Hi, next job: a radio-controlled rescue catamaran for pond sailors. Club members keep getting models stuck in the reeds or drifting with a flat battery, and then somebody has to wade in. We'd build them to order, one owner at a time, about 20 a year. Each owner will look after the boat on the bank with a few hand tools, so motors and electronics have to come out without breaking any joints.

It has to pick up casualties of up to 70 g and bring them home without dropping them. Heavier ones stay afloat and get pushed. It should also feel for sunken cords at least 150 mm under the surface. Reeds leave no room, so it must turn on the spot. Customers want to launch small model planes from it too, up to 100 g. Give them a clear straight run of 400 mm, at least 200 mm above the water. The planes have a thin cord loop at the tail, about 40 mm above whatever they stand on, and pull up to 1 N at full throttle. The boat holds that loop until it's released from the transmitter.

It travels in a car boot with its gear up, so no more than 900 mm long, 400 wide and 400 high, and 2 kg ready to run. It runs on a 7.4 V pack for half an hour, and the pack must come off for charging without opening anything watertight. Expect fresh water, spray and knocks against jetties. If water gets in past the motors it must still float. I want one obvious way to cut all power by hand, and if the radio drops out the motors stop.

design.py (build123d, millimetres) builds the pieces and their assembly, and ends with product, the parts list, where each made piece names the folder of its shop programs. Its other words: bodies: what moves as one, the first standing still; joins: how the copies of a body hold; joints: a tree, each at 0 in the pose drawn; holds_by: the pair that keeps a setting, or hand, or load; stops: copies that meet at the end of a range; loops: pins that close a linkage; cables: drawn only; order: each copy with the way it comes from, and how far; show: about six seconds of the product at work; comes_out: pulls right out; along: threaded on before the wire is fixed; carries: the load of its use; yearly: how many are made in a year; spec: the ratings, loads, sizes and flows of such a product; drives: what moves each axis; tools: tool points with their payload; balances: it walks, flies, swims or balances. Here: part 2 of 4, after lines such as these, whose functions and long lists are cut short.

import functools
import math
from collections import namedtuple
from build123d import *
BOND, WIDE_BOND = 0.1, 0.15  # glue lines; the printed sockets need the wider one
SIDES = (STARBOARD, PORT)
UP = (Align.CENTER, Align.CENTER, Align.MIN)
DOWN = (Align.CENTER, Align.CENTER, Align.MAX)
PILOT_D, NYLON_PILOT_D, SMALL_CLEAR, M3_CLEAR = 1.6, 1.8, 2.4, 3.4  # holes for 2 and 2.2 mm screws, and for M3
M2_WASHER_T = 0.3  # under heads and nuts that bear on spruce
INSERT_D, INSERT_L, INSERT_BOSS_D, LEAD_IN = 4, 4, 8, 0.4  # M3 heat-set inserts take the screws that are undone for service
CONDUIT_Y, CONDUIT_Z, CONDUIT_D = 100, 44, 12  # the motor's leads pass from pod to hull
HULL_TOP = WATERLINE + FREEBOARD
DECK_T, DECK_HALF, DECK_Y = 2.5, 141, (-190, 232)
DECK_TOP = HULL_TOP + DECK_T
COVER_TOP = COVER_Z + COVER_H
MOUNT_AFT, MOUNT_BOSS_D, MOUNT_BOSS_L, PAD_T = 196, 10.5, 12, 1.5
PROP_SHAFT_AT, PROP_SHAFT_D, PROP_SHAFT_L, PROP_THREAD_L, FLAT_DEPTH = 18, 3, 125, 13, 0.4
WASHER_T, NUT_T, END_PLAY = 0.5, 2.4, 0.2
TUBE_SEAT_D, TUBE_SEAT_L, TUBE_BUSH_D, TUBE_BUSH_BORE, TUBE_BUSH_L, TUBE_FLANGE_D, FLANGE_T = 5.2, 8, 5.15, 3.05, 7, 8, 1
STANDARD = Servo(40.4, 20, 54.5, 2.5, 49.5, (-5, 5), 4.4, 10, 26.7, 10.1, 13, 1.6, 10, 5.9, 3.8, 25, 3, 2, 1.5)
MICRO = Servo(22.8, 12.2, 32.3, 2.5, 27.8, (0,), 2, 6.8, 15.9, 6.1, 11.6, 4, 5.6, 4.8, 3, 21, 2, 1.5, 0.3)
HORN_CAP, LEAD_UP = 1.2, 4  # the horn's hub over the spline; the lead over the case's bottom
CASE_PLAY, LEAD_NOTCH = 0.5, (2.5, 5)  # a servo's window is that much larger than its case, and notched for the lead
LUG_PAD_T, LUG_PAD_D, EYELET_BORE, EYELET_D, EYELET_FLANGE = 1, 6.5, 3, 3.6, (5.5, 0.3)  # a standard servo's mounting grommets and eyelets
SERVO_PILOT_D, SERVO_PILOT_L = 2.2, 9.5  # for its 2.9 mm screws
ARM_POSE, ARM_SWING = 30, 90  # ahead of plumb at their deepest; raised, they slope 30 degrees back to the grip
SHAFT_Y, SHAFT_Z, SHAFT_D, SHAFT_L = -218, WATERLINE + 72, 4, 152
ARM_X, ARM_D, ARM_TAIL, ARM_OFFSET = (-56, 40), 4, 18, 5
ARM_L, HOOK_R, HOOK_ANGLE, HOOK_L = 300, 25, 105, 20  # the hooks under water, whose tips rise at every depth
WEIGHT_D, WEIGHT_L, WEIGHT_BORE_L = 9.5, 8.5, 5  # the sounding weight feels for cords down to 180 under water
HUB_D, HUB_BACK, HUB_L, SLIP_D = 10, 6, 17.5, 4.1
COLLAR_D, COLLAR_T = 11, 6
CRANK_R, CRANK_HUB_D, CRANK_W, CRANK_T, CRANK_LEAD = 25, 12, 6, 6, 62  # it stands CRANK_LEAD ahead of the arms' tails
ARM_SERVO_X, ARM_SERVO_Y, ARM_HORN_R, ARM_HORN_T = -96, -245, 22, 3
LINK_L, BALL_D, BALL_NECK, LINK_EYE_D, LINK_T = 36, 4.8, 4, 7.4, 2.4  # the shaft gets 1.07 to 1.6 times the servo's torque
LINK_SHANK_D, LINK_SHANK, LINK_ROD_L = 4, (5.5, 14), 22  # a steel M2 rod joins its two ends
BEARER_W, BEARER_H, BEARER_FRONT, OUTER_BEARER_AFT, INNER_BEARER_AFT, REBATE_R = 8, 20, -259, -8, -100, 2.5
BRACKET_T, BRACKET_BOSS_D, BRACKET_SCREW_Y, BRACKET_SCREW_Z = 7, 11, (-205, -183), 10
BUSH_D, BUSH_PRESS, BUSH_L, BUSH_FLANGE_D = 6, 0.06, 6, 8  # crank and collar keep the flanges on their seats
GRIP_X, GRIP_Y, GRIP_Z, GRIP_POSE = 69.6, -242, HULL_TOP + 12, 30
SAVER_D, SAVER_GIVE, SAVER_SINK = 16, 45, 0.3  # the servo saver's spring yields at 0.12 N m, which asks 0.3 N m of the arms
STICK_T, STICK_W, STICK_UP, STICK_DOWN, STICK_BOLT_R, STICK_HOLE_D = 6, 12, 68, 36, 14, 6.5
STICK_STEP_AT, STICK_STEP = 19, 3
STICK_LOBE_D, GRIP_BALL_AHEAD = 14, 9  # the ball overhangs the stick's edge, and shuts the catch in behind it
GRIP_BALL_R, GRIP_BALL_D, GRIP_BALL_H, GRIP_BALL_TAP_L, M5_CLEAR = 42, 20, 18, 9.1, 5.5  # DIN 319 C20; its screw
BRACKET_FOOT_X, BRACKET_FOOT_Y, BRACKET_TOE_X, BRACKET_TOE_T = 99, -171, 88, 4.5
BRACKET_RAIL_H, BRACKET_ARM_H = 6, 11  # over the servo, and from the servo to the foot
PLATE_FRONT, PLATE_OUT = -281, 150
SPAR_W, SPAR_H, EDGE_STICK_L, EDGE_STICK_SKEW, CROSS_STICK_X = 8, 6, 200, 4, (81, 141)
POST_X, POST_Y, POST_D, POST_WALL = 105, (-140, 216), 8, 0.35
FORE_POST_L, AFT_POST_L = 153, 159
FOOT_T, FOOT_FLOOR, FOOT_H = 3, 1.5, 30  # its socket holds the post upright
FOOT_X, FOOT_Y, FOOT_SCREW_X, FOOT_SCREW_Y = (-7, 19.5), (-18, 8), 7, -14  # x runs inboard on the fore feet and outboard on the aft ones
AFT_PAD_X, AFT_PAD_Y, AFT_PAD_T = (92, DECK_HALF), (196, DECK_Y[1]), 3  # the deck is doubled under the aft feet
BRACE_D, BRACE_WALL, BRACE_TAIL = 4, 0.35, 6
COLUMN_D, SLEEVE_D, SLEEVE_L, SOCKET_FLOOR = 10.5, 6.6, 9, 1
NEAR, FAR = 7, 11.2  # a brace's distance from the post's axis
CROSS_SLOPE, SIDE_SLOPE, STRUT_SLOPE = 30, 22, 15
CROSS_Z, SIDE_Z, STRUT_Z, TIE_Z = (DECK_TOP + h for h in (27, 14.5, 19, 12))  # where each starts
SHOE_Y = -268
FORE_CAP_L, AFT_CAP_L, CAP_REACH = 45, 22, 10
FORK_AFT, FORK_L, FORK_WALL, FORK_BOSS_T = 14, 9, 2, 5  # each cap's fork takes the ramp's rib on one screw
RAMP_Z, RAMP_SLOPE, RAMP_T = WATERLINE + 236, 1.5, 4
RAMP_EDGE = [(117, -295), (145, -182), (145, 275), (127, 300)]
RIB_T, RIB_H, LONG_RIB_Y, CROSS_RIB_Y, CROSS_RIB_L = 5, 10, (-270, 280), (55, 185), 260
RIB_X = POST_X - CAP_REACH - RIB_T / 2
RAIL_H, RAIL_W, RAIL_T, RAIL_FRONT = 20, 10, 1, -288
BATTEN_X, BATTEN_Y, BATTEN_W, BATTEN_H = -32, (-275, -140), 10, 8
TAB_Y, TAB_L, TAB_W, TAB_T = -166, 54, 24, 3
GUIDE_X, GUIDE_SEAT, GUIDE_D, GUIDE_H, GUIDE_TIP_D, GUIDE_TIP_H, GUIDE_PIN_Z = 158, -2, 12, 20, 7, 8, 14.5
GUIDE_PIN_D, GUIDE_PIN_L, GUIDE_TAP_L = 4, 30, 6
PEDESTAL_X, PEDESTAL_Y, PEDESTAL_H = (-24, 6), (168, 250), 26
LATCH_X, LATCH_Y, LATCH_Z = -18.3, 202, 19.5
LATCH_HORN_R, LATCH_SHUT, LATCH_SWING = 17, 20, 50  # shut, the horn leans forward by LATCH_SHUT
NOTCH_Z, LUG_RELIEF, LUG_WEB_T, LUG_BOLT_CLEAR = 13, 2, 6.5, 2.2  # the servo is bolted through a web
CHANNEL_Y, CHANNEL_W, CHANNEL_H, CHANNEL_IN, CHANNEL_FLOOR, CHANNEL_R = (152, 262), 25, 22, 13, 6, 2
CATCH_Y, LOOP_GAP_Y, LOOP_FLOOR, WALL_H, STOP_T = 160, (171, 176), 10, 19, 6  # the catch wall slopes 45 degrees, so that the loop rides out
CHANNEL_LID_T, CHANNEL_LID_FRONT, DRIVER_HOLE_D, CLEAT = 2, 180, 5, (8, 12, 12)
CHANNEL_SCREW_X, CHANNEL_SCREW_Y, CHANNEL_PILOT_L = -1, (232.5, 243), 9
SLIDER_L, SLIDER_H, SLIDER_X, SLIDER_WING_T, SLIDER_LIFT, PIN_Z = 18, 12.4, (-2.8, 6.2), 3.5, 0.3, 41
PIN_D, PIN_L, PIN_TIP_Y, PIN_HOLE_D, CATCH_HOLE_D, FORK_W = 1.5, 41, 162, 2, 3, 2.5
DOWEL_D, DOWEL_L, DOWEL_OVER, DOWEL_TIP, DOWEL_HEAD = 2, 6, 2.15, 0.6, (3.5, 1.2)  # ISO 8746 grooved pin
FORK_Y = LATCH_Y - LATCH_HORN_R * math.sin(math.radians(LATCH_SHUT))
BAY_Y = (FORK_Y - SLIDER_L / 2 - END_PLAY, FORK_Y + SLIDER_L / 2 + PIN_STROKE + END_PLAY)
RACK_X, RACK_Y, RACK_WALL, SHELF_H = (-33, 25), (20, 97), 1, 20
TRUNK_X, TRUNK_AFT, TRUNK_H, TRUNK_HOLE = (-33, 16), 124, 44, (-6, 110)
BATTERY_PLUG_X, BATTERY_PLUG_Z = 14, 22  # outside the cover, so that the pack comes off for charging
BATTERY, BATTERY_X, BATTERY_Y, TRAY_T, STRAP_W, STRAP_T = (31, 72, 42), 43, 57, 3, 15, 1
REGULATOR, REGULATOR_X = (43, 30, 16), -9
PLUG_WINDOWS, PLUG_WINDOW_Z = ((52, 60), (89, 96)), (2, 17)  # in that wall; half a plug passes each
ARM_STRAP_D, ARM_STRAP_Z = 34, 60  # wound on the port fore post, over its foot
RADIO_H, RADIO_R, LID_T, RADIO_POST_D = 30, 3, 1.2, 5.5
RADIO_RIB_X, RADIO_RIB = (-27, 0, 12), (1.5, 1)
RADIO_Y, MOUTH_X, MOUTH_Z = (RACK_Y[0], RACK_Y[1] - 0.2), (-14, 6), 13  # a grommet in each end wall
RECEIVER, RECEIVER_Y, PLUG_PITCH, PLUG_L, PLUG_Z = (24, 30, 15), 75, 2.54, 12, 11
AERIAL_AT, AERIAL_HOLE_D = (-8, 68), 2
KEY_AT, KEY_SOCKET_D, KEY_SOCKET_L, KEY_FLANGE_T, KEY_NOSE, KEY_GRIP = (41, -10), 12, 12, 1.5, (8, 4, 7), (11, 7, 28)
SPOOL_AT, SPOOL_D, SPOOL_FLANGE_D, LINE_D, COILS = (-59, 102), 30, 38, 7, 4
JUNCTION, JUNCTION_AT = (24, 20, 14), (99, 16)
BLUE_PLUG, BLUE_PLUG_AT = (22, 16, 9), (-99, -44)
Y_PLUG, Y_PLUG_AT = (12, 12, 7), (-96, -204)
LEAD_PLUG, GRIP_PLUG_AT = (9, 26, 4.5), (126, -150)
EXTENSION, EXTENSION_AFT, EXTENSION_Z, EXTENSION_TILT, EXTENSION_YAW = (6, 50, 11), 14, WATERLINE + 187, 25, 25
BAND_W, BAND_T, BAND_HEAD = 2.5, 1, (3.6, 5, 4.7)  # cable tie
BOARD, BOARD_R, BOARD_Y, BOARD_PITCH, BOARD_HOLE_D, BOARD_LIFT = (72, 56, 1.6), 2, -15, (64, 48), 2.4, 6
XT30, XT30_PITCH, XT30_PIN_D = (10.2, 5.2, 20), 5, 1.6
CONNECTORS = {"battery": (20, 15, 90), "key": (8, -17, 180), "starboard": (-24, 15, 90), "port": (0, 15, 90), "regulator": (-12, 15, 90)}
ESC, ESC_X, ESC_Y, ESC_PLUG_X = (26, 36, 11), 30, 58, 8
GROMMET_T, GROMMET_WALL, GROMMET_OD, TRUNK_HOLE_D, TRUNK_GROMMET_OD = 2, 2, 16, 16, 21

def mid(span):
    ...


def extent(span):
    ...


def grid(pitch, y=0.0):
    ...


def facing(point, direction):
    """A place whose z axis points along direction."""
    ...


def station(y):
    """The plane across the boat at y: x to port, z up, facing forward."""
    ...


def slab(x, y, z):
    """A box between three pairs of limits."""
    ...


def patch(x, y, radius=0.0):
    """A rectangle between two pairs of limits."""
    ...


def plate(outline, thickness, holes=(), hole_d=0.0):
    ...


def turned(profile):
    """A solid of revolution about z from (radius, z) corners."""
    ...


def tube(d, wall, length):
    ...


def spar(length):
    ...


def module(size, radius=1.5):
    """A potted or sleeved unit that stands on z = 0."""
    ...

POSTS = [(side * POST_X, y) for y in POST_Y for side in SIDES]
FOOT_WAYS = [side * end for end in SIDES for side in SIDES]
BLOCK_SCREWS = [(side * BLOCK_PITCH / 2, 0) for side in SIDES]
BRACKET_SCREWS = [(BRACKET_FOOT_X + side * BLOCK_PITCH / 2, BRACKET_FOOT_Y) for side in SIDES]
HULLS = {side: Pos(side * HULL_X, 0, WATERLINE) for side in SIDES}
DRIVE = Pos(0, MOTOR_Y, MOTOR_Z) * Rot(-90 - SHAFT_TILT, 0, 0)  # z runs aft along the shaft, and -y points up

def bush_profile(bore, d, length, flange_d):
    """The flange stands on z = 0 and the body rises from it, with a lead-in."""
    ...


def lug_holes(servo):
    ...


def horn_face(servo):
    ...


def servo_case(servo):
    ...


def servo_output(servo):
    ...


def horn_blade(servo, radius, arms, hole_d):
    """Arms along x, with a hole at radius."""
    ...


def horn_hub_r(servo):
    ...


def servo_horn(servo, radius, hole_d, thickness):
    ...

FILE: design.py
def make_lug_eyelet():
    """The screw clamps it, and not the rubber."""
    bore, barrel, rim = EYELET_BORE / 2, EYELET_D / 2, EYELET_FLANGE[0] / 2
    low, top = EYELET_FLANGE[1] - LUG_PAD_T, STANDARD.lug_t + LUG_PAD_T
    return turned([(bore, -LUG_PAD_T), (rim, -LUG_PAD_T), (rim, low), (barrel, low), (barrel, top), (bore, top)])


def make_arm_horn():
    return servo_horn(STANDARD, ARM_HORN_R, 2.2, ARM_HORN_T)


def make_saver_hub():
    """The servo saver's splined hub, in the C-spring that centres the horn."""
    face, hub, socket = horn_face(STANDARD), horn_hub_r(STANDARD), STANDARD.spline_d / 2
    base, spring_top, hole = face - STANDARD.spline_h - HORN_CAP + 0.5, face - STANDARD.horn_t - BOND, STANDARD.screw / 2 + 0.1
    with BuildPart() as part:
        add(turned([(socket, base), (SAVER_D / 2, base), (SAVER_D / 2, spring_top), (hub, spring_top), (hub, face - SAVER_SINK),
                    (hole, face - SAVER_SINK), (hole, face - HORN_CAP), (socket, face - HORN_CAP)]))
        with Locations((0, SAVER_D / 2, base)):
            Box(1.5, 3, face, align=UP, mode=Mode.SUBTRACT)
    return part.part


def make_grip_horn():
    """The servo saver's sprung half."""
    with BuildPart() as horn:
        with BuildSketch(Plane.XY.offset(horn_face(STANDARD))):
            add(horn_blade(STANDARD, STICK_BOLT_R, 2, 2.2))
            Circle(SAVER_D / 2)
            Circle(horn_hub_r(STANDARD) + 0.05, mode=Mode.SUBTRACT)
        extrude(amount=-STANDARD.horn_t)
    return horn.part


def make_latch_servo():
    return servo_case(MICRO)


def make_latch_servo_output():
    return servo_output(MICRO)


def make_latch_horn():
    return servo_horn(MICRO, LATCH_HORN_R, DOWEL_D, MICRO.horn_t)


# ---------------------------------------------------------------- salvage arms

ARM_SERVO = Pos(ARM_SERVO_X, ARM_SERVO_Y, HULL_TOP + BEARER_H + LUG_PAD_T)
OUTER_BEARER_X, INNER_BEARER_X = (ARM_SERVO_X + x for x, row in lug_holes(STANDARD)[::2])
BEARER_PILOTS = [ARM_SERVO_Y + row for row in STANDARD.rows]
STARBOARD_BRACKET_X = INNER_BEARER_X + BEARER_W / 2 + BRACKET_T  # its inboard face
CRANK_X = STARBOARD_BRACKET_X + FLANGE_T + END_PLAY
PORT_BRACKET_X = GRIP_X + LUG_PAD_T
COLLAR_X = PORT_BRACKET_X - FLANGE_T - END_PLAY - COLLAR_T / 2
SHAFT_FLATS = [(x - 3, x + 3) for x in (CRANK_X + CRANK_T / 2, *ARM_X, COLLAR_X)]
FLAT_Y = SHAFT_D / 2 - FLAT_DEPTH
ARMS = Pos(0, SHAFT_Y, SHAFT_Z) * Rot(-ARM_POSE, 0, 0)  # the arms hang along -z, and the flats face +y
HORN_BALL_Z = horn_face(STANDARD) - STANDARD.horn_t - BALL_NECK


def crank_ball(swing):
    """The crank's ball, with the arms that far ahead of plumb."""
    lean = math.radians(swing - CRANK_LEAD)
    return Vector(CRANK_X - BALL_NECK, SHAFT_Y + CRANK_R * math.sin(lean), SHAFT_Z + CRANK_R * math.cos(lean))


def horn_angle(swing):
    """The horn's angle from +x that the link needs for that swing."""
    to = crank_ball(swing) - ARM_SERVO.position - Vector(0, 0, HORN_BALL_Z)
    flat = math.hypot(to.X, to.Y)
    return math.degrees(math.atan2(to.Y, to.X) - math.acos((to.length ** 2 + ARM_HORN_R ** 2 - LINK_L ** 2) / (2 * flat * ARM_HORN_R)))


def bearer_outline(aft):
    """Side view along the boat; the rebate, relieved in its corner, stops on the deck's edge."""
    step = DECK_Y[0] - BOND
    with BuildSketch(mode=Mode.PRIVATE) as outline:
        Polygon((BEARER_FRONT, 0), (step, 0), (step, DECK_T), (aft, DECK_T), (aft, BEARER_H), (BEARER_FRONT, BEARER_H), align=None)
        with Locations((step + REBATE_R, DECK_T)):
            Circle(REBATE_R, mode=Mode.SUBTRACT)
    return outline.sketch


BRACKET_PILOTS = [(y, BRACKET_SCREW_Z) for y in BRACKET_SCREW_Y]


def bearer(aft, side_holes=()):
    with BuildPart() as part:
        add(plate(bearer_outline(aft), BEARER_W, side_holes, PILOT_D))
        with Locations(*[facing((y, BEARER_H, BEARER_W / 2), (0, 1, 0)) for y in BEARER_PILOTS]):
            Cylinder(SERVO_PILOT_D / 2, SERVO_PILOT_L, align=DOWN, mode=Mode.SUBTRACT)
    return part.part


def make_outer_bearer():
    return bearer(OUTER_BEARER_AFT)


def make_inner_bearer():
    """The servo's lead passes down a half-round groove in its face."""
    with BuildPart() as part:
        add(bearer(INNER_BEARER_AFT, BRACKET_PILOTS))
        with Locations(facing((ARM_SERVO_Y, 0, 0), (0, 1, 0))):
            Cylinder(LEAD_NOTCH[1] / 2, BEARER_H, align=UP, mode=Mode.SUBTRACT)
    return part.part


def make_starboard_bracket():
    with BuildPart() as bracket:
        with BuildSketch(Plane.YZ.offset(STARBOARD_BRACKET_X)):
            with Locations((SHAFT_Y, SHAFT_Z)):
                Circle(BRACKET_BOSS_D / 2)
                Circle(BUSH_D / 2, mode=Mode.SUBTRACT)
        extrude(amount=-BRACKET_T)
        with BuildSketch(Plane.YZ.offset(STARBOARD_BRACKET_X - BRACKET_T)):
            add(patch((SHAFT_Y, BRACKET_SCREW_Y[1] + 5), (DECK_TOP, HULL_TOP + BRACKET_SCREW_Z + 4), 1))
            with Locations(*[(y, HULL_TOP + z) for y, z in BRACKET_PILOTS]):
                Circle(SMALL_CLEAR / 2, mode=Mode.SUBTRACT)
            with Locations((SHAFT_Y, SHAFT_Z)):
                Circle(BUSH_D / 2, mode=Mode.SUBTRACT)
        extrude(amount=FOOT_T)
    return bracket.part


GRIP_SERVO = Plane((GRIP_X, GRIP_Y, GRIP_Z), x_dir=(0, 1, 0), z_dir=(-1, 0, 0)).location
GRIP_CASE_Y = (GRIP_Y + STANDARD.axis - STANDARD.length, GRIP_Y + STANDARD.axis)
BRACKET_TOE = (BRACKET_TOE_X, PLATE_FRONT + SPAR_W / 2)


def make_port_bracket():
    """Carries the shaft's port bush and straddles the grip servo; it is screwed down at its foot and at its toe."""
    pilots, inside = [(GRIP_Y + x, GRIP_Z + row) for x, row in lug_holes(STANDARD)], PORT_BRACKET_X + 1
    window_top, foot_y = GRIP_Z + (STANDARD.width + CASE_PLAY) / 2, (BRACKET_FOOT_Y - 7, BRACKET_FOOT_Y + 7)
    with BuildPart() as bracket:
        with BuildSketch(Plane.YZ.offset(PORT_BRACKET_X)) as side_view:
            Polygon((PLATE_FRONT, HULL_TOP), (SHAFT_Y, HULL_TOP), (SHAFT_Y, DECK_TOP), (foot_y[1], DECK_TOP), (foot_y[1], DECK_TOP + BRACKET_ARM_H),
                    (SHAFT_Y + 10, DECK_TOP + BRACKET_ARM_H), (SHAFT_Y - 6, window_top + BRACKET_RAIL_H), (PLATE_FRONT, window_top + BRACKET_RAIL_H), align=None)
            fillet(side_view.vertices().group_by(Axis.Y)[-1], 3)
            with Locations((SHAFT_Y, SHAFT_Z)):
                Circle(BRACKET_BOSS_D / 2)
                Circle(BUSH_D / 2, mode=Mode.SUBTRACT)
            add(patch((GRIP_CASE_Y[0] - CASE_PLAY / 2, GRIP_CASE_Y[1] + CASE_PLAY / 2), (HULL_TOP - 2, window_top), 1.2), mode=Mode.SUBTRACT)
            with Locations((GRIP_CASE_Y[1], GRIP_Z)):
                Rectangle(2 * LEAD_NOTCH[0], LEAD_NOTCH[1], mode=Mode.SUBTRACT)
        extrude(amount=BRACKET_T)
        with BuildSketch(Plane.XY.offset(DECK_TOP)):
            add(patch((inside, BRACKET_SCREWS[1][0] + 5), foot_y, 3))
            with Locations(*BRACKET_SCREWS):
                Circle(SMALL_CLEAR / 2, mode=Mode.SUBTRACT)
        extrude(amount=FOOT_T)
        with BuildSketch(station(foot_y[1]), station(foot_y[0] + FOOT_T)):  # gussets along the foot
            Polygon((inside, DECK_TOP), (BRACKET_SCREWS[1][0], DECK_TOP), (BRACKET_SCREWS[1][0], DECK_TOP + FOOT_T + 1),
                    (PORT_BRACKET_X + BRACKET_T, DECK_TOP + BRACKET_ARM_H), (inside, DECK_TOP + BRACKET_ARM_H), align=None)
        extrude(amount=FOOT_T)
        with BuildSketch(Plane.XY.offset(DECK_TOP + SPAR_H)):  # the toe lies on the cross stick
            add(patch((inside, BRACKET_TOE_X + SPAR_W / 2), (PLATE_FRONT, PLATE_FRONT + SPAR_W), 2))
            with Locations(BRACKET_TOE):
                Circle(SMALL_CLEAR / 2, mode=Mode.SUBTRACT)
        extrude(amount=BRACKET_TOE_T)
        with Locations(*[facing((PORT_BRACKET_X, y, z), (1, 0, 0)) for y, z in pilots]):
            Cylinder(3, SERVO_PILOT_L, align=UP)
            Cylinder(SERVO_PILOT_D / 2, SERVO_PILOT_L, align=UP, mode=Mode.SUBTRACT)
    return bracket.part


SHAFT_BUSH_PROFILE = bush_profile(SLIP_D, BUSH_D + BUSH_PRESS, BUSH_L, BUSH_FLANGE_D)


def make_shaft_bush():
    return turned(SHAFT_BUSH_PROFILE)


def make_cross_shaft():
    with BuildPart() as shaft:
        Cylinder(SHAFT_D / 2, SHAFT_L, rotation=(0, 90, 0))
        chamfer(shaft.edges().filter_by(GeomType.CIRCLE), 0.3)
        for span in SHAFT_FLATS:
            add(slab(span, (FLAT_Y, SHAFT_D), (-SHAFT_D, SHAFT_D)), mode=Mode.SUBTRACT)
    return shaft.part


def ring_profile(bore, d, length, edge=0.4):
    return [(bore / 2, 0), (d / 2 - edge, 0), (d / 2, edge), (d / 2, length - edge), (d / 2 - edge, length), (bore / 2, length)]


HUB_PROFILE = ring_profile(0, HUB_D, HUB_L)
COLLAR_PROFILE = ring_profile(SLIP_D, COLLAR_D, COLLAR_T)


def make_arm_hub():
    """Clamps an arm across the shaft, with an M3 set screw from each end."""
    with BuildPart() as hub:
        add(turned(HUB_PROFILE))
        with Locations(facing((0, 0, HUB_BACK), (1, 0, 0)), facing((0, 0, HUB_BACK + ARM_OFFSET), (0, 1, 0))):
            Cylinder(SLIP_D / 2, 2 * HUB_D, mode=Mode.SUBTRACT)
        with Locations(facing((0, 0, HUB_BACK), (0, 0, -1)), Pos(0, 0, HUB_BACK + ARM_OFFSET)):
            Cylinder(1.5, HUB_L, align=UP, mode=Mode.SUBTRACT)
    return hub.part


def make_collar():
    with BuildPart() as collar:
        add(turned(COLLAR_PROFILE))
        with Locations(facing((0, 0, COLLAR_T / 2), (0, 1, 0))):
            Cylinder(1.5, COLLAR_D, align=UP, mode=Mode.SUBTRACT)
    return collar.part


CRANK_SCREW_WAY = Vector(1, 0, 0).rotate(Axis.Z, -90 - CRANK_LEAD)


def crank_outline():
    with BuildSketch(mode=Mode.PRIVATE) as outline:
        Circle(CRANK_HUB_D / 2)
        with Locations((CRANK_R / 2, 0)):
            SlotCenterToCenter(CRANK_R, CRANK_W)
        fillet([v for v in outline.vertices() if 0 < v.X < CRANK_HUB_D / 2 and abs(v.Y) > 1], 4)
    return outline.sketch


def make_crank():
    with BuildPart() as crank:
        add(plate(crank_outline(), CRANK_T, [(CRANK_R, 0)], SMALL_CLEAR))
        Cylinder(SLIP_D / 2, CRANK_T, align=UP, mode=Mode.SUBTRACT)
        with Locations(facing((0, 0, CRANK_T / 2), CRANK_SCREW_WAY)):
            Cylinder(1.5, CRANK_HUB_D, align=UP, mode=Mode.SUBTRACT)
    return crank.part


def arm_path():
    with BuildLine(Plane.YZ, mode=Mode.PRIVATE) as path:
        shank = Line((0, ARM_TAIL), (0, -ARM_L))
        hook = JernArc(shank @ 1, shank % 1, HOOK_R, -HOOK_ANGLE)
        Line(hook @ 1, hook @ 1 + (hook % 1) * HOOK_L)
    return path.wire()


def make_arm():
    with BuildPart() as arm:
        with BuildSketch(Plane.XY.offset(ARM_TAIL)):
            Circle(ARM_D / 2)
        sweep(path=arm_path())
        chamfer(arm.faces().filter_by(GeomType.PLANE).edges(), 0.5)
    return arm.part


def make_sounding_weight():
    """A ball, bored from a flat."""
    with BuildPart() as weight:
        with Locations((0, 0, WEIGHT_L - WEIGHT_D / 2)):
            Sphere(WEIGHT_D / 2)
        split(bisect_by=Plane.XY)
        Cylinder(SLIP_D / 2, WEIGHT_BORE_L, align=UP, mode=Mode.SUBTRACT)
    return weight.part


def make_link_ball():
    """Its neck points to +z; the M2 thread runs through."""
    with BuildPart() as ball:
        Sphere(BALL_D / 2)
        Cylinder(1.4, BALL_NECK, align=UP)
        with Locations((0, 0, BALL_NECK)):
            Cylinder(2, 1, align=DOWN)
        Cylinder(1, 3 * BALL_NECK, mode=Mode.SUBTRACT)
    return ball.part


def make_ball_link():
    """One end of the push rod: an eye round the origin, and a tapped shank along y."""
    with BuildPart() as link:
        Cylinder(LINK_EYE_D / 2, LINK_T + 0.1)
        Box(LINK_SHANK_D - 0.4, LINK_SHANK[0], LINK_T, align=(Align.CENTER, Align.MIN, Align.CENTER))
        with BuildSketch(station(LINK_SHANK[1])):
            Circle(LINK_SHANK_D / 2)
        extrude(amount=extent(LINK_SHANK))
        with Locations(facing((0, LINK_SHANK[1], 0), (0, 1, 0))):
            Cylinder(1, extent(LINK_SHANK) - 0.5, align=DOWN, mode=Mode.SUBTRACT)
        Sphere(BALL_D / 2 + 0.04, mode=Mode.SUBTRACT)
    return link.part


# ---------------------------------------------------------------- grip stick and port bow

STICK_BOLTS = [(side * STICK_BOLT_R, 0) for side in SIDES]


GRIP_BALL_AT = (GRIP_BALL_R, -GRIP_BALL_AHEAD)


def stick_outline():
    """Along x from the servo's axis; its forward edge lies at -y."""
    edge = -STICK_W / 2
    with BuildSketch(mode=Mode.PRIVATE) as outline:
        add(patch((-STICK_DOWN, STICK_UP), (edge, -edge), 1))
        add(patch((-2 * STICK_DOWN, -STICK_STEP_AT), (2 * edge, edge + STICK_STEP), 2.5), mode=Mode.SUBTRACT)
        with Locations((GRIP_BALL_R, edge)):
            SlotCenterToCenter(2 * (GRIP_BALL_AHEAD + edge), STICK_LOBE_D, rotation=90)
        fillet([v for v in outline.vertices() if abs(v.Y - edge) < 0.01 and abs(v.X - GRIP_BALL_R) < STICK_LOBE_D], 2.5)
    return outline.sketch


def make_grip_stick():
    with BuildPart() as stick:
        add(plate(stick_outline(), STICK_T, STICK_BOLTS, SMALL_CLEAR))
        for place, d in (((0, 0), STICK_HOLE_D), (GRIP_BALL_AT, M5_CLEAR)):
            with Locations(place):
                Cylinder(d / 2, STICK_T, align=UP, mode=Mode.SUBTRACT)
    return stick.part


def make_grip_ball():
    with BuildPart() as ball:
        with Locations((0, 0, GRIP_BALL_H - GRIP_BALL_D / 2)):
            Sphere(GRIP_BALL_D / 2)
        split(bisect_by=Plane.XY)
        Cylinder(2.5, GRIP_BALL_TAP_L + 1, align=UP, mode=Mode.SUBTRACT)
    return ball.part


PLATE_IN = PORT_BRACKET_X + BRACKET_T + 0.4


def make_bow_plate():
    with BuildSketch() as outline:
        Polygon((PLATE_IN, PLATE_FRONT), (PLATE_OUT, PLATE_FRONT), (DECK_HALF, DECK_Y[0]), (PLATE_IN, DECK_Y[0]), align=None)
        add(patch((GRIP_X, GRIP_X + STANDARD.down + 1), (GRIP_CASE_Y[0] - CASE_PLAY, GRIP_CASE_Y[1] + CASE_PLAY)), mode=Mode.SUBTRACT)
    return plate(outline.sketch, DECK_T, [BRACKET_TOE], PILOT_D)


def make_edge_stick():
    return spar(EDGE_STICK_L)


def make_cross_stick():
    with BuildPart() as stick:
        add(spar(extent(CROSS_STICK_X)))
        with Locations((BRACKET_TOE_X - CROSS_STICK_X[0], 0)):
            Hole(PILOT_D / 2)
    return stick.part


# ---------------------------------------------------------------- frame

POST_SPAN, POST_BAY = 2 * POST_X, extent(POST_Y)
CROSS_RISE = POST_SPAN * math.tan(math.radians(CROSS_SLOPE))
SIDE_RISE = POST_BAY * math.tan(math.radians(SIDE_SLOPE))
STRUT_RISE = POST_BAY * math.tan(math.radians(STRUT_SLOPE))
CROSS_L = round(math.hypot(POST_SPAN, CROSS_RISE) + 2 * BRACE_TAIL)
SIDE_L = round(math.hypot(POST_BAY, SIDE_RISE) + 2 * BRACE_TAIL)
TIE_L = POST_SPAN + 2 * BRACE_TAIL
STRUT_L = round((POST_Y[1] - SHOE_Y) / math.cos(math.radians(STRUT_SLOPE)) + 2 * BRACE_TAIL)
SHOE_Z = STRUT_Z + (POST_Y[1] - SHOE_Y) * math.tan(math.radians(STRUT_SLOPE))
RAMP = Pos(0, 0, RAMP_Z) * Rot(RAMP_SLOPE, 0, 0)
FEET = [Pos(x, y, DECK_TOP + (y > 0) * AFT_PAD_T) for x, y in POSTS]
CAPS = [foot * Pos(0, 0, FOOT_FLOOR + length) for foot, length in zip(FEET, (FORE_POST_L, FORE_POST_L, AFT_POST_L, AFT_POST_L))]
# On each rib's middle line, with x pointing outboard.
FORKS = [RAMP * Pos(math.copysign(RIB_X, x), y + FORK_AFT, -RAMP_T - RIB_H / 2) * Rot(0, 0, 180 * (x < 0)) for x, y in POSTS]
Brace = namedtuple("Brace", "low high")


def brace(low, high):
    """Where its axis passes the two posts; z runs up the brace."""
    direction = Vector(high) - Vector(low)
    return Brace(facing(low, direction), facing(high, direction))


CROSS_BRACES = [brace((side * POST_X, y + side * NEAR, CROSS_Z), (-side * POST_X, y + side * NEAR, CROSS_Z + CROSS_RISE)) for y in POST_Y for side in SIDES]
SIDE_BRACES = [brace((side * (POST_X + NEAR), POST_Y[0], SIDE_Z), (side * (POST_X + NEAR), POST_Y[1], SIDE_Z + SIDE_RISE)) for side in SIDES]
STRUTS = [brace((side * (POST_X + FAR), POST_Y[1], STRUT_Z), (side * (POST_X + FAR), POST_Y[0], STRUT_Z + STRUT_RISE)) for side in SIDES]
TIE = brace(*[(side * POST_X, POST_Y[1] + NEAR, TIE_Z) for side in SIDES])
BRACES = [*CROSS_BRACES, *SIDE_BRACES, *STRUTS, TIE]


def make_fore_post():
    return tube(POST_D, POST_WALL, FORE_POST_L)


def make_aft_post():
    return tube(POST_D, POST_WALL, AFT_POST_L)


def make_cross_brace():
    return tube(BRACE_D, BRACE_WALL, CROSS_L)


def make_side_brace():
    return tube(BRACE_D, BRACE_WALL, SIDE_L)


def make_strut():
    return tube(BRACE_D, BRACE_WALL, STRUT_L)


def make_tie():
    return tube(BRACE_D, BRACE_WALL, TIE_L)


def sleeve(blind):
    """Round a brace along z; a blind one is its socket and its stop."""
    back = BRACE_TAIL + SOCKET_FLOOR if blind else SLEEVE_L / 2
    return turned([(0, -back), (SLEEVE_D / 2, -back), (SLEEVE_D / 2, SLEEVE_L / 2), (0, SLEEVE_L / 2)])


def sleeve_bore(blind):
    """With a lead-in at the upper mouth, from where the brace comes; to be subtracted."""
    r, mouth = BRACE_D / 2 + WIDE_BOND, SLEEVE_L / 2
    back = BRACE_TAIL if blind else 2 * SLEEVE_L
    return turned([(0, -back), (r, -back), (r, mouth - LEAD_IN), (r + LEAD_IN, mouth), (r, mouth + LEAD_IN), (r, 2 * SLEEVE_L), (0, 2 * SLEEVE_L)])


def fitting(body, origin, mouth, depth):
    """Gives a foot or a cap its sleeve for each brace that meets it, and the post's socket, which ends at depth from its mouth."""
    ends = [(origin.inverse() * place, place is each_brace.low) for each_brace in BRACES for place in each_brace]
    ends = [(place, blind) for place, blind in ends if place.position.length < 2 * FOOT_H]
    r = POST_D / 2 + WIDE_BOND
    with BuildPart() as part:
        add(body)
        for place, blind in ends:
            x, y, z = place.position
            with Locations(facing((0, 0, z), (x, y, 0))):
                Cylinder(BRACE_D / 2 + 0.5, math.hypot(x, y), align=UP)
            with Locations(place):
                add(sleeve(blind))
        for place, blind in ends:
            with Locations(place):
                add(sleeve_bore(blind), mode=Mode.SUBTRACT)
        with Locations(mouth):
            add(turned([(0, 0), (r + LEAD_IN, 0), (r, -LEAD_IN), (r, -depth), (0, -depth)]), mode=Mode.SUBTRACT)
    return part.part


def post_foot(n):
    way = FOOT_WAYS[n]
    screws = [(way * FOOT_SCREW_X + x, FOOT_SCREW_Y) for x, y in BLOCK_SCREWS]
    with BuildPart() as foot:
        add(plate(patch(sorted(way * x for x in FOOT_X), FOOT_Y, 4), FOOT_T, screws, SMALL_CLEAR))
        Cylinder(COLUMN_D / 2, FOOT_H, align=UP)
        with Locations((0, 0, FOOT_T)):
            Cone(COLUMN_D / 2 + 1.5, COLUMN_D / 2, 2, align=UP)
    return fitting(foot.part, FEET[n], Pos(0, 0, FOOT_H), FOOT_H - FOOT_FLOOR)


def post_cap(n, length):
    """Sits on the post's end. Its fork takes the ramp's rib, with a screw from outboard into an insert."""
    slot, floor, top = RIB_T / 2 + WIDE_BOND, -RIB_H / 2 - WIDE_BOND, RIB_H / 2 - 0.5
    outer, inner, bottom = slot + FORK_WALL, -slot - FORK_BOSS_T, floor - FORK_WALL
    ahead = math.copysign(FORK_AFT, -POSTS[n][0])
    with BuildPart() as fork:
        with BuildSketch(Plane.XZ):
            Polygon((inner, bottom), (outer, bottom), (outer, top), (slot + 2 * LEAD_IN, top), (slot, top - 2 * LEAD_IN), (slot, floor), (-slot, floor),
                    (-slot, top - 2 * LEAD_IN), (-slot - 2 * LEAD_IN, top), (inner, top), align=None)
        extrude(amount=FORK_L / 2, both=True)
        add(slab((slot, outer), sorted((0, ahead)), (bottom, 0)))
        add(slab((slot, POST_X - RIB_X), (ahead - 2, ahead + 2), (bottom, 0)))
        with Locations(facing((inner, 0, 0), (1, 0, 0))):
            Cylinder(M3_CLEAR / 2, outer - inner, align=UP, mode=Mode.SUBTRACT)
            Cylinder(INSERT_D / 2, FORK_BOSS_T, align=UP, mode=Mode.SUBTRACT)
    with BuildPart() as cap:
        with Locations((0, 0, FOOT_FLOOR)):
            Cylinder(COLUMN_D / 2, length + FOOT_FLOOR, align=DOWN)
        with Locations(CAPS[n].inverse() * FORKS[n]):
            add(fork.part)
    return fitting(cap.part, CAPS[n], facing((0, 0, -length), (0, 0, -1)), length)


def make_starboard_fore_foot():
    return post_foot(0)


def make_port_fore_foot():
    return post_foot(1)


def make_starboard_aft_foot():
    return post_foot(2)


def make_port_aft_foot():
    return post_foot(3)


def make_starboard_fore_cap():
    return post_cap(0, FORE_CAP_L)


def make_port_fore_cap():
    return post_cap(1, FORE_CAP_L)


def make_starboard_aft_cap():
    return post_cap(2, AFT_CAP_L)


def make_port_aft_cap():
    return post_cap(3, AFT_CAP_L)


def sleeve_place(x, slope):
    return Pos(x, 0, 0) * Rot(slope - 90, 0, 0)


def make_crossing_clip():
    """A saddle on one cross brace and a sleeve round the other."""
    with BuildPart() as clip:
        Box(2 * NEAR, BRACE_D + 1, BRACE_D + 1)
        with Locations(sleeve_place(NEAR, CROSS_SLOPE), sleeve_place(-NEAR, -CROSS_SLOPE)):
            Cylinder(SLEEVE_D / 2 + 0.5, SLEEVE_L + 3)
            Cylinder(BRACE_D / 2 + WIDE_BOND, 2 * SLEEVE_L, mode=Mode.SUBTRACT)
        split(bisect_by=Plane.YZ.offset(-NEAR))
    return clip.part


def make_strut_shoe():
    """On the strut's forward end. The ramp's overhang only rests on it, so that the ramp comes off with its four screws."""
    underside = Plane(Pos(0, -SHOE_Y, -SHOE_Z) * RAMP * Pos(0, SHOE_Y, -RAMP_T))
    with BuildPart() as shoe:
        with BuildSketch(underside):
            RectangleRounded(12, 16, 2)
        extrude(amount=-PAD_T)
        with BuildSketch(underside):
            Rectangle(BRACE_D, SLEEVE_L - 3)
        extrude(amount=-underside.origin.Z)
        with Locations(sleeve_place(0, -STRUT_SLOPE)):
            add(sleeve(True))
            add(sleeve_bore(True), mode=Mode.SUBTRACT)
    return shoe.part


# ---------------------------------------------------------------- ramp

RIB_HOLES = [(y + FORK_AFT, -RIB_H / 2) for y in POST_Y]


def make_ramp():
    with BuildSketch() as outline:
        Polygon(*RAMP_EDGE, *[(-x, y) for x, y in reversed(RAMP_EDGE)], align=None)
    return plate(outline.sketch, RAMP_T)


def rib_outline(span, laps, edge):
    """Its top edge lies on y = 0; the half laps open at the edge given."""
    with BuildSketch(mode=Mode.PRIVATE) as outline:
        add(patch(span, (-RIB_H, 0)))
        with Locations(*[(x, edge) for x in laps]):
            Rectangle(RIB_T + 2 * BOND, RIB_H + BOND, mode=Mode.SUBTRACT)
    return outline.sketch


def long_rib_outline():
    return rib_outline(LONG_RIB_Y, CROSS_RIB_Y, 0)


def make_long_rib():
    return plate(long_rib_outline(), RIB_T, RIB_HOLES, M3_CLEAR)


def make_cross_rib():
    return plate(rib_outline((-CROSS_RIB_L / 2, CROSS_RIB_L / 2), (-RIB_X, RIB_X), -RIB_H), RIB_T)


RAIL_L = PEDESTAL_Y[0] - RAIL_FRONT


def make_rail():
    with BuildPart() as rail:
        with BuildSketch():
            add(patch((0, RAIL_H), (0, RAIL_T)))
            add(patch((0, RAIL_T), (0, RAIL_W)))
        extrude(amount=RAIL_L)
    return rail.part


def make_batten():
    """Side view along the ramp, whose underside is y = 0; it is lapped over the cross tab."""
    with BuildSketch() as outline:
        add(patch(BATTEN_Y, (-BATTEN_H, 0)))
        with Locations((TAB_Y, 0)):
            RectangleRounded(TAB_W + 5, 2 * TAB_T, 2.5, mode=Mode.SUBTRACT)
    return plate(outline.sketch, BATTEN_W)


def make_cross_tab():
    return plate(patch((-TAB_L / 2, TAB_L / 2), (-TAB_W / 2, TAB_W / 2), 2), TAB_T)


def make_guide_bracket():
    """A trough on the cross rib's port end, with a seat outside the ramp's edge."""
    rib_end, bottom = CROSS_RIB_L / 2 - GUIDE_X, -RAMP_T - RIB_H - PAD_T
    with BuildPart() as bracket:
        add(slab((rib_end - 16, 0), (-RIB_T / 2 - PAD_T, RIB_T / 2 + PAD_T), (bottom, -RAMP_T)))
        add(slab((rib_end - 16, rib_end + BOND), (-RIB_T / 2 - WIDE_BOND, RIB_T / 2 + WIDE_BOND), (bottom + PAD_T, 0)), mode=Mode.SUBTRACT)
        with BuildSketch(Plane.XY.offset(GUIDE_SEAT)):
            add(patch((-10, 13), (-13, 13), 4))
        extrude(amount=-5)
        with Locations((0, 0, bottom)):
            Cylinder(5, GUIDE_SEAT - bottom, align=UP)
        with Locations(facing((0, 0, bottom), (0, 0, -1))):
            CounterBoreHole(M3_CLEAR / 2, 3.2, GUIDE_SEAT - bottom - 5)
    return bracket.part


GUIDE_PROFILE = [(0, 0), (GUIDE_D / 2, 0), (GUIDE_D / 2, GUIDE_H - 1), (GUIDE_D / 2 - 1, GUIDE_H), (GUIDE_TIP_D / 2, GUIDE_H),
                 (GUIDE_TIP_D / 2, GUIDE_H + GUIDE_TIP_H - 1), (GUIDE_TIP_D / 2 - 1, GUIDE_H + GUIDE_TIP_H), (0, GUIDE_H + GUIDE_TIP_H)]


def make_line_guide():
    with BuildPart() as guide:
        add(turned(GUIDE_PROFILE))
        Cylinder(1.5, GUIDE_TAP_L + 2, align=UP, mode=Mode.SUBTRACT)
        with Locations(facing((0, 0, GUIDE_PIN_Z), (1, 0, 0))):
            Cylinder(SLIP_D / 2, 2 * GUIDE_D, mode=Mode.SUBTRACT)
    return guide.part

# ---------------------------------------------------------------- latch

LATCH_SERVO = Plane((LATCH_X, LATCH_Y, LATCH_Z), x_dir=(0, -1, 0), z_dir=(1, 0, 0)).location
LUG_SEAT_X = LATCH_X + MICRO.lug_t
LUG_Y = sorted(LATCH_Y - x for x, row in lug_holes(MICRO))
NOTCH_Y = (mid(LUG_Y) - (MICRO.length + CASE_PLAY) / 2, mid(LUG_Y) + (MICRO.length + CASE_PLAY) / 2)
RELIEF_Y = (mid(LUG_Y) - MICRO.span / 2 - LUG_RELIEF, mid(LUG_Y) + MICRO.span / 2 + LUG_RELIEF)
CHANNEL_SCREWS = [(CHANNEL_SCREW_X, y) for y in CHANNEL_SCREW_Y]
LUG_RELIEFS = ((PEDESTAL_X[0], LUG_SEAT_X), (LUG_SEAT_X + LUG_WEB_T, PEDESTAL_X[1]))
HORN_SLOT = ((-CHANNEL_IN / 2, 2), BAY_Y)


def make_pedestal():
    with BuildPart() as pedestal:
        add(slab(PEDESTAL_X, PEDESTAL_Y, (0, PEDESTAL_H)))
        add(slab(PEDESTAL_X, NOTCH_Y, (NOTCH_Z, PEDESTAL_H)), mode=Mode.SUBTRACT)
        add([slab(x, RELIEF_Y, (0, PEDESTAL_H)) for x in LUG_RELIEFS], mode=Mode.SUBTRACT)
        with Locations(*[facing((LUG_SEAT_X, y, LATCH_Z), (1, 0, 0)) for y in LUG_Y]):
            Cylinder(LUG_BOLT_CLEAR / 2, LUG_WEB_T, align=UP, mode=Mode.SUBTRACT)
        with Locations(*[(x, y, PEDESTAL_H) for x, y in CHANNEL_SCREWS]):
            Cylinder(PILOT_D / 2, CHANNEL_PILOT_L, align=DOWN, mode=Mode.SUBTRACT)
    return pedestal.part


# The open front, the gap for the aircraft's loop, the slider's bay and the open tail, each with its floor.
CHANNEL_BAYS = [((CHANNEL_Y[0] - 5, CATCH_Y), CHANNEL_FLOOR), (LOOP_GAP_Y, LOOP_FLOOR), (BAY_Y, CHANNEL_FLOOR), ((BAY_Y[1] + STOP_T, CHANNEL_Y[1] + 5), CHANNEL_FLOOR)]
SLOPE_RUN = WALL_H - LOOP_FLOOR


def make_latch_channel():
    inside = (-CHANNEL_IN / 2, CHANNEL_IN / 2)
    with BuildPart() as channel:
        add(slab((-CHANNEL_W / 2, CHANNEL_W / 2), CHANNEL_Y, (0, CHANNEL_H)))
        add(slab(inside, CHANNEL_Y, (WALL_H, CHANNEL_H)), mode=Mode.SUBTRACT)
        for bay, floor in CHANNEL_BAYS:
            with BuildSketch(Plane.XY.offset(floor)):
                add(patch(inside, bay, CHANNEL_R))
            extrude(amount=CHANNEL_H, mode=Mode.SUBTRACT)
        for z, run in ((LOOP_FLOOR, 0), (WALL_H, SLOPE_RUN)):
            with BuildSketch(Plane.XY.offset(z)):
                add(patch(inside, (LOOP_GAP_Y[0] - run, LOOP_GAP_Y[1]), CHANNEL_R))
        loft(ruled=True, mode=Mode.SUBTRACT)
        extrude(patch(*HORN_SLOT, CHANNEL_R), amount=CHANNEL_FLOOR, mode=Mode.SUBTRACT)
        with Locations(*CHANNEL_SCREWS):
            Cylinder(SMALL_CLEAR / 2, CHANNEL_FLOOR, align=UP, mode=Mode.SUBTRACT)
        with Locations(facing((0, CATCH_Y, PIN_Z - PEDESTAL_H), (0, 1, 0))):
            Cylinder(CATCH_HOLE_D / 2, LOOP_GAP_Y[0] - CATCH_Y, align=UP, mode=Mode.SUBTRACT)
            Cylinder(PIN_HOLE_D / 2, BAY_Y[0] - CATCH_Y, align=UP, mode=Mode.SUBTRACT)
    return channel.part


def make_channel_lid():
    """Keeps the slider down in its bay; a driver reaches the channel's screws through it."""
    outline = patch((BOND - CHANNEL_IN / 2, CHANNEL_IN / 2 - BOND), (CHANNEL_LID_FRONT, CHANNEL_Y[1]))
    return plate(outline, CHANNEL_LID_T, CHANNEL_SCREWS, DRIVER_HOLE_D)


def make_channel_cleat():
    """On the pedestal's aft end; the channel is set against it."""
    with BuildPart() as cleat:
        Box(*CLEAT, align=UP)
    return cleat.part


SLIDER_Z = PEDESTAL_H + CHANNEL_FLOOR + SLIDER_LIFT


def make_latch_slider():
    """The horn's dowel works in the fork underneath, the pin is bonded in above it, and its wing runs between both walls under the lid."""
    length = (-SLIDER_L / 2, SLIDER_L / 2)
    with BuildPart() as slider:
        extrude(patch(SLIDER_X, length, CHANNEL_R), amount=SLIDER_H - SLIDER_WING_T)
        with BuildSketch(Plane.XY.offset(SLIDER_H)):
            add(patch((-SLIDER_X[1], SLIDER_X[1]), length, CHANNEL_R))
        extrude(amount=-SLIDER_WING_T)
        chamfer(slider.faces().sort_by(Axis.Z)[0].edges(), LEAD_IN)
        Box(2 * CHANNEL_IN, FORK_W, 2 * (LATCH_Z + LATCH_HORN_R + DOWEL_D * 0.75 - SLIDER_Z), mode=Mode.SUBTRACT)
        with Locations(facing((0, length[0], PIN_Z - SLIDER_Z), (0, 1, 0))):
            Cylinder(PIN_D / 2 + WIDE_BOND, PIN_TIP_Y + PIN_L - FORK_Y - length[0], align=UP, mode=Mode.SUBTRACT)
    return slider.part


def rod(d, length, edge):
    with BuildPart() as part:
        Cylinder(d / 2, length, align=UP)
        chamfer(part.edges().filter_by(GeomType.CIRCLE), edge)
    return part.part


def make_latch_pin():
    return rod(PIN_D, PIN_L, 0.3)


def make_horn_dowel():
    """The ridges beside its three grooves bite in the horn, and the channel's wall stands behind its head."""
    head_r, head_h = DOWEL_HEAD[0] / 2, DOWEL_HEAD[1]
    with BuildPart() as dowel:
        with BuildSketch():
            Circle(DOWEL_D / 2)
            for turn in (-17, 17):
                with PolarLocations(DOWEL_OVER / 2 - 0.07 * DOWEL_D, 3, start_angle=turn - 90):
                    Circle(0.07 * DOWEL_D)
            with PolarLocations(DOWEL_D / 2, 3, start_angle=-90):
                Rectangle(0.2 * DOWEL_D, 0.2 * DOWEL_D, rotation=45, mode=Mode.SUBTRACT)
        extrude(amount=DOWEL_TIP - DOWEL_L)
        with Locations((0, 0, -DOWEL_L)):
            Cone(0.38 * DOWEL_D, 0.49 * DOWEL_D, DOWEL_TIP, align=UP)
        with BuildSketch(Plane.XZ):
            with BuildLine():
                TangentArc((0, head_h), (head_r, 0), tangent=(1, 0))
                Polyline((head_r, 0), (0, 0), (0, head_h))
            make_face()
        revolve(axis=Axis.Z)
    return dowel.part


# ---------------------------------------------------------------- equipment

RADIO_Z = COVER_TOP + SHELF_H
RADIO_POSTS = [(mid(RACK_X) + x, y) for x, y in grid((extent(RACK_X) - 7, extent(RACK_Y) - 7), mid(RACK_Y))]
RADIO_MOUTHS = [facing((x, y, MOUTH_Z), (0, end, 0)) for x, y, end in zip(MOUTH_X, RADIO_Y, SIDES)]
BATTERY_SIDES = (BATTERY_X - BATTERY[0] / 2, BATTERY_X + BATTERY[0] / 2)


def make_rack():
    """A shelf for the radio box over the regulator, a tray for the battery, a hood over the cable hole and a fin for the battery's plug."""
    w = RACK_WALL
    tray_x, tray_y = (RACK_X[1] - w, BATTERY_SIDES[1] + 1.5), (RACK_Y[0] - 0.5, BATTERY_Y + BATTERY[1] / 2 + 1.5)
    with BuildPart() as rack:
        add(slab(RACK_X, RACK_Y, (0, SHELF_H)))
        add(slab((RACK_X[0] + w, RACK_X[1] - w), RACK_Y, (w, SHELF_H - w)), mode=Mode.SUBTRACT)
        add(slab((RACK_X[0] + 7, RACK_X[1] - 7), (RACK_Y[0] + 7, RACK_Y[1] - 7), (w, SHELF_H)), mode=Mode.SUBTRACT)
        add(slab(tray_x, tray_y, (0, TRAY_T + 2)))
        with Locations((BATTERY_X, BATTERY_Y)):  # the tray is cored out from below
            with GridLocations(0, (BATTERY[1] + STRAP_W) / 2, 1, 2):
                Box(BATTERY[0] - 4, (BATTERY[1] - STRAP_W) / 2 - 5, TRAY_T - w, align=UP, mode=Mode.SUBTRACT)
        with Locations((BATTERY_X, BATTERY_Y, TRAY_T)):
            Box(BATTERY[0] + 0.6, BATTERY[1] + 0.6, TRAY_T, align=UP, mode=Mode.SUBTRACT)
        strap_y = (BATTERY_Y - STRAP_W / 2 - 0.5, BATTERY_Y + STRAP_W / 2 + 0.5)
        way = slab((BATTERY_SIDES[0] - 2, tray_x[1]), strap_y, (0, SHELF_H)) - slab(BATTERY_SIDES, strap_y, (STRAP_T + 0.2, TRAY_T))
        add(way, mode=Mode.SUBTRACT)
        add(slab(TRUNK_X, (RACK_Y[1], TRUNK_AFT), (0, TRUNK_H)))
        add(slab((TRUNK_X[0] + w, TRUNK_X[1]), (RACK_Y[1], TRUNK_AFT - w), (w, TRUNK_H - w)), mode=Mode.SUBTRACT)
        add(slab((0, BATTERY_PLUG_X + XT30[2] / 2), (TRUNK_AFT - w, TRUNK_AFT + w), (0, BATTERY_PLUG_Z + XT30[0] / 2 + w)))
        with Locations(TRUNK_HOLE):
            Cylinder(TRUNK_HOLE_D / 2, w, align=UP, mode=Mode.SUBTRACT)
        for window_y in PLUG_WINDOWS:  # the regulator's leads pass out to their plugs
            add(slab((RACK_X[0] - w, RACK_X[0] + 2 * w), window_y, PLUG_WINDOW_Z), mode=Mode.SUBTRACT)
    return rack.part


def make_radio_box():
    with BuildPart() as box:
        extrude(patch(RACK_X, RADIO_Y, RADIO_R), amount=RADIO_H)
        offset(amount=-RACK_WALL, openings=box.faces().sort_by(Axis.Z)[-1])
        with Locations(*[(x, RADIO_Y[0]) for x in RADIO_RIB_X]):
            Box(*RADIO_RIB, RADIO_H, align=UP)
        with Locations(*RADIO_POSTS):
            Cylinder(RADIO_POST_D / 2, RADIO_H, align=UP)
        with Locations(*[(x, y, RADIO_H) for x, y in RADIO_POSTS]):
            Hole(NYLON_PILOT_D / 2, 7)
        with Locations(*RADIO_MOUTHS):
            Cylinder(GROMMET_OD / 2 + 1, GROMMET_T, align=DOWN)
            Cylinder(CONDUIT_D / 2, GROMMET_T, align=DOWN, mode=Mode.SUBTRACT)
    return box.part


def make_radio_lid():
    with BuildPart() as lid:
        add(plate(patch(RACK_X, RADIO_Y, RADIO_R), LID_T, RADIO_POSTS, SMALL_CLEAR))
        with BuildSketch():  # a lip locates it
            add(patch(RACK_X, RADIO_Y, RADIO_R))
            offset(amount=-RACK_WALL - 0.2)
            add(patch((RACK_X[0] + 2.6, RACK_X[1] - 2.6), (RACK_Y[0] + 2.6, RACK_Y[1] - 2.8)), mode=Mode.SUBTRACT)
            with Locations(*RADIO_POSTS):
                Rectangle(RADIO_POST_D + 2, RADIO_POST_D + 2, mode=Mode.SUBTRACT)
        extrude(amount=-2)
        with Locations(AERIAL_AT):
            Hole(AERIAL_HOLE_D / 2)
    return lid.part


def make_line_spool():
    top = PAD_T + COILS * LINE_D
    core, flange = SPOOL_D / 2, SPOOL_FLANGE_D / 2
    return turned([(core - RACK_WALL, 0), (flange, 0), (flange, PAD_T), (core, PAD_T), (core, top - 1), (core + 2.5, top + 1),
                   (core + 2.5, top + 2), (core - RACK_WALL, top + 2)])


def make_line_coil():
    """One hank of floating line, ribbed by its turns."""
    with BuildPart() as coil:
        with BuildSketch(Plane.XZ):
            with Locations((SPOOL_D / 2 + LINE_D / 2, 0)):
                Circle(LINE_D / 4)
                with PolarLocations(0.3 * LINE_D, 4):
                    Circle(0.2 * LINE_D)
        revolve(axis=Axis.Z)
    return coil.part


def make_battery():
    return module(BATTERY, 2)


def make_battery_strap():
    top = TRAY_T + BATTERY[2]
    with BuildPart() as strap:
        with BuildSketch(Plane.XZ):
            add(patch((BATTERY_SIDES[0] - STRAP_T, BATTERY_SIDES[1] + STRAP_T), (0.2, top + STRAP_T), 1))
            add(patch(BATTERY_SIDES, (STRAP_T + 0.2, top)), mode=Mode.SUBTRACT)
        extrude(amount=STRAP_W / 2, both=True)
    return strap.part


def make_arm_strap():
    """In the car it holds the raised arms by the sounding weight; afloat it stays wound on its post."""
    return tube(ARM_STRAP_D, (ARM_STRAP_D - POST_D) / 2, STRAP_W)


def make_regulator():
    return module(REGULATOR)


def make_receiver():
    with BuildPart() as receiver:
        add(module(RECEIVER))
        with Locations((0, -RECEIVER[1] / 2 - PLUG_L / 2, PLUG_Z - 1)):
            with GridLocations(PLUG_PITCH, 0, 6, 1):
                Box(PLUG_PITCH - 0.2, PLUG_L + 1, 7.6)
    return receiver.part


def make_speed_controller():
    with BuildPart() as controller:
        add(module(ESC))
        with Locations((0, 0, ESC[2])):
            with GridLocations(3.6, 0, 6, 1):
                Box(1.2, ESC[1] - 8, 5, align=UP)  # heat sink
    return controller.part


def make_key_socket():
    with BuildPart() as socket:
        Cylinder(KEY_SOCKET_D / 2 + 2, KEY_FLANGE_T, align=UP)
        Cylinder(KEY_SOCKET_D / 2 - BOND, KEY_SOCKET_L, align=DOWN)
        with Locations((0, 0, KEY_FLANGE_T)):
            Box(*(v + 0.1 for v in KEY_NOSE), align=DOWN, mode=Mode.SUBTRACT)
    return socket.part


def make_arming_key():
    with BuildPart() as key:
        add(module(KEY_GRIP, 1))
        Box(*KEY_NOSE, align=DOWN)
    return key.part


def make_power_junction():
    return module(JUNCTION, 2)


def make_signal_plug():
    return module(BLUE_PLUG)


def make_y_plug():
    return module(Y_PLUG, 1)


def make_lead_plug():
    return module(LEAD_PLUG, 1)


def make_extension_plug():
    with BuildPart() as plug:
        Box(*EXTENSION)
        fillet(plug.edges(), 1)
    return plug.part


def make_cable_tie():
    """Round a post and the plug that lies against it, with its head on the plug's side."""
    lean = math.radians(90 - EXTENSION_TILT) / 2
    half = (EXTENSION[2] / math.cos(lean) + BAND_W * math.tan(lean)) / 2
    back, waist = -POST_D / 2 - EXTENSION[0], (POST_D / math.cos(lean) + BAND_W * math.tan(lean)) / 2
    with BuildSketch() as bundle:
        Polygon((back, -half), (-POST_D / 2, -half), (POST_D / 2, -waist + 0.6), (POST_D / 2, waist - 0.6), (-POST_D / 2, half), (back, half), align=None)
        fillet(bundle.vertices().group_by(Axis.X)[-1], POST_D / 2)
    with BuildPart() as tie:
        with BuildSketch():
            offset(bundle.sketch, amount=BAND_T)
            add(bundle.sketch, mode=Mode.SUBTRACT)
        extrude(amount=BAND_W / 2, both=True)
        with Locations((back - 2, 0)):
            Box(*BAND_HEAD)
    return tie.part


def make_power_board():
    with BuildPart() as board:
        add(plate(patch((-BOARD[0] / 2, BOARD[0] / 2), (-BOARD[1] / 2, BOARD[1] / 2), BOARD_R), BOARD[2], grid(BOARD_PITCH), BOARD_HOLE_D))
        with Locations(*[Location((x, y), turn) for x, y, turn in CONNECTORS.values()]):
            with GridLocations(XT30_PITCH, 0, 2, 1):
                Cylinder(XT30_PIN_D / 2 + 0.1, BOARD[2], align=UP, mode=Mode.SUBTRACT)
    return board.part


def make_battery_connector():
    """An XT30 socket with its plug in it; the clipped end keys the pair."""
    with BuildPart() as connector:
        Box(*XT30, align=UP)
        chamfer(connector.edges().filter_by(Axis.Z).group_by(Axis.X)[-1], 1.4)
    return connector.part


def make_power_connector():
    with BuildPart() as connector:
        add(make_battery_connector())
        with GridLocations(XT30_PITCH, 0, 2, 1):
            Cylinder(XT30_PIN_D / 2, BOARD[2] + 1, align=DOWN)
    return connector.part


def rubber_grommet(hole_d, flange_d):
    """The panel lies under z = 0. Silicone seals those on the cover; those in the hulls stay open, so that a plug can be drawn through"""
    bore = hole_d / 2 - GROMMET_WALL
    with BuildPart() as grommet:
        with Locations((0, 0, GROMMET_T / 2), (0, 0, -1.5 * GROMMET_T)):
            Cylinder(flange_d / 2, GROMMET_T)
        fillet(grommet.edges(), 0.4 * GROMMET_T)
        Cylinder(hole_d / 2, GROMMET_T, align=DOWN)
        Hole(bore)
        fillet(grommet.edges().filter_by(GeomType.CIRCLE).filter_by(lambda edge: abs(edge.radius - bore) < 0.01), 0.2 * GROMMET_T)
    return grommet.part


# ---------------------------------------------------------------- fasteners

def screw(d, length, head_d, head_h, point=0.0):
    """A pan head with a cross recess; a tapping screw has a point."""
    tip = [(0.1 * d, -length), (d / 2, point - length)] if point else [(0.38 * d, -length), (d / 2, 0.12 * d - length)]
    with BuildPart() as part:
        add(turned([(0, -length), *tip, (d / 2, 0), (head_d / 2, 0), (head_d / 2, head_h / 2), (0.32 * head_d, head_h), (0, head_h)]))
        with Locations((0, 0, head_h)):
            with PolarLocations(0, 2, angular_range=180):
                Box(head_d / 2, head_d / 8, head_h, mode=Mode.SUBTRACT)
    return part.part


def tapping_screw(d, length):
    return screw(d, length, 1.9 * d, 0.83 * d, 0.8 * d)


def cap_screw(d, length, head_d, key):
    with BuildPart() as part:
        add(turned([(0, -length), (0.38 * d, -length), (d / 2, 0.12 * d - length), (d / 2, 0), (head_d / 2, 0), (head_d / 2, d), (0, d)]))
        with BuildSketch(Plane.XY.offset(d)):
            RegularPolygon(key / 2, 6, major_radius=False)
        extrude(amount=-d / 2, mode=Mode.SUBTRACT)
    return part.part


def make_hatch_screw():
    with BuildPart() as part:
        add(turned([(0, -10), (0.1, -10), (1, -7.6), (1, -1), (2, 0), (0, 0)]))
        with PolarLocations(0, 2, angular_range=180):
            Box(2, 0.5, 1.2, mode=Mode.SUBTRACT)
    return part.part


def set_screw(length):
    with BuildPart() as part:
        add(turned([(0, -length), (1.15, -length), (1.5, 0.35 - length), (1.5, 0), (0, 0)]))
        with BuildSketch():
            RegularPolygon(0.75, 6, major_radius=False)
        extrude(amount=-1.2, mode=Mode.SUBTRACT)
    return part.part


def nut(d, across, height, collar=0.0):
    """A self-locking nut has a collar over its nylon ring."""
    with BuildPart() as part:
        with BuildSketch():
            RegularPolygon(across / 2, 6, major_radius=False)
            Circle(d / 2, mode=Mode.SUBTRACT)
        extrude(amount=height)
        if collar:
            add(tube(0.9 * across, 0.45 * across - d / 2, height + collar))
    return part.part


def make_insert():
    return turned([(1.5, 0), (INSERT_D / 2, 0), (INSERT_D / 2, -INSERT_L), (1.5, -INSERT_L)])


def make_link_rod():
    return turned([(0, 0), (1, 0), (1, 0.24 - LINK_ROD_L), (0.76, -LINK_ROD_L), (0, -LINK_ROD_L)])


def make_m2_washer():
    return tube(5, 1.4, M2_WASHER_T)


def make_thrust_washer():
    return tube(7, 1.9, WASHER_T)


# ---------------------------------------------------------------- places

ON_DECK, ON_COVER = Pos(0, 0, DECK_TOP), Pos(0, 0, COVER_TOP)
FLIP = Rot(180, 0, 0)
DRIVES = [HULLS[side] * DRIVE for side in SIDES]
ARM_HORN = ARM_SERVO * Rot(0, 0, horn_angle(ARM_POSE))
HORN_BALL = (ARM_HORN * Pos(ARM_HORN_R, 0, HORN_BALL_Z)).position
CRANK_BALL = crank_ball(ARM_POSE)
LINK_WAY = (CRANK_BALL - HORN_BALL).normalized()
LINK_ACROSS = LINK_WAY.cross(Vector(0, 0, 1))
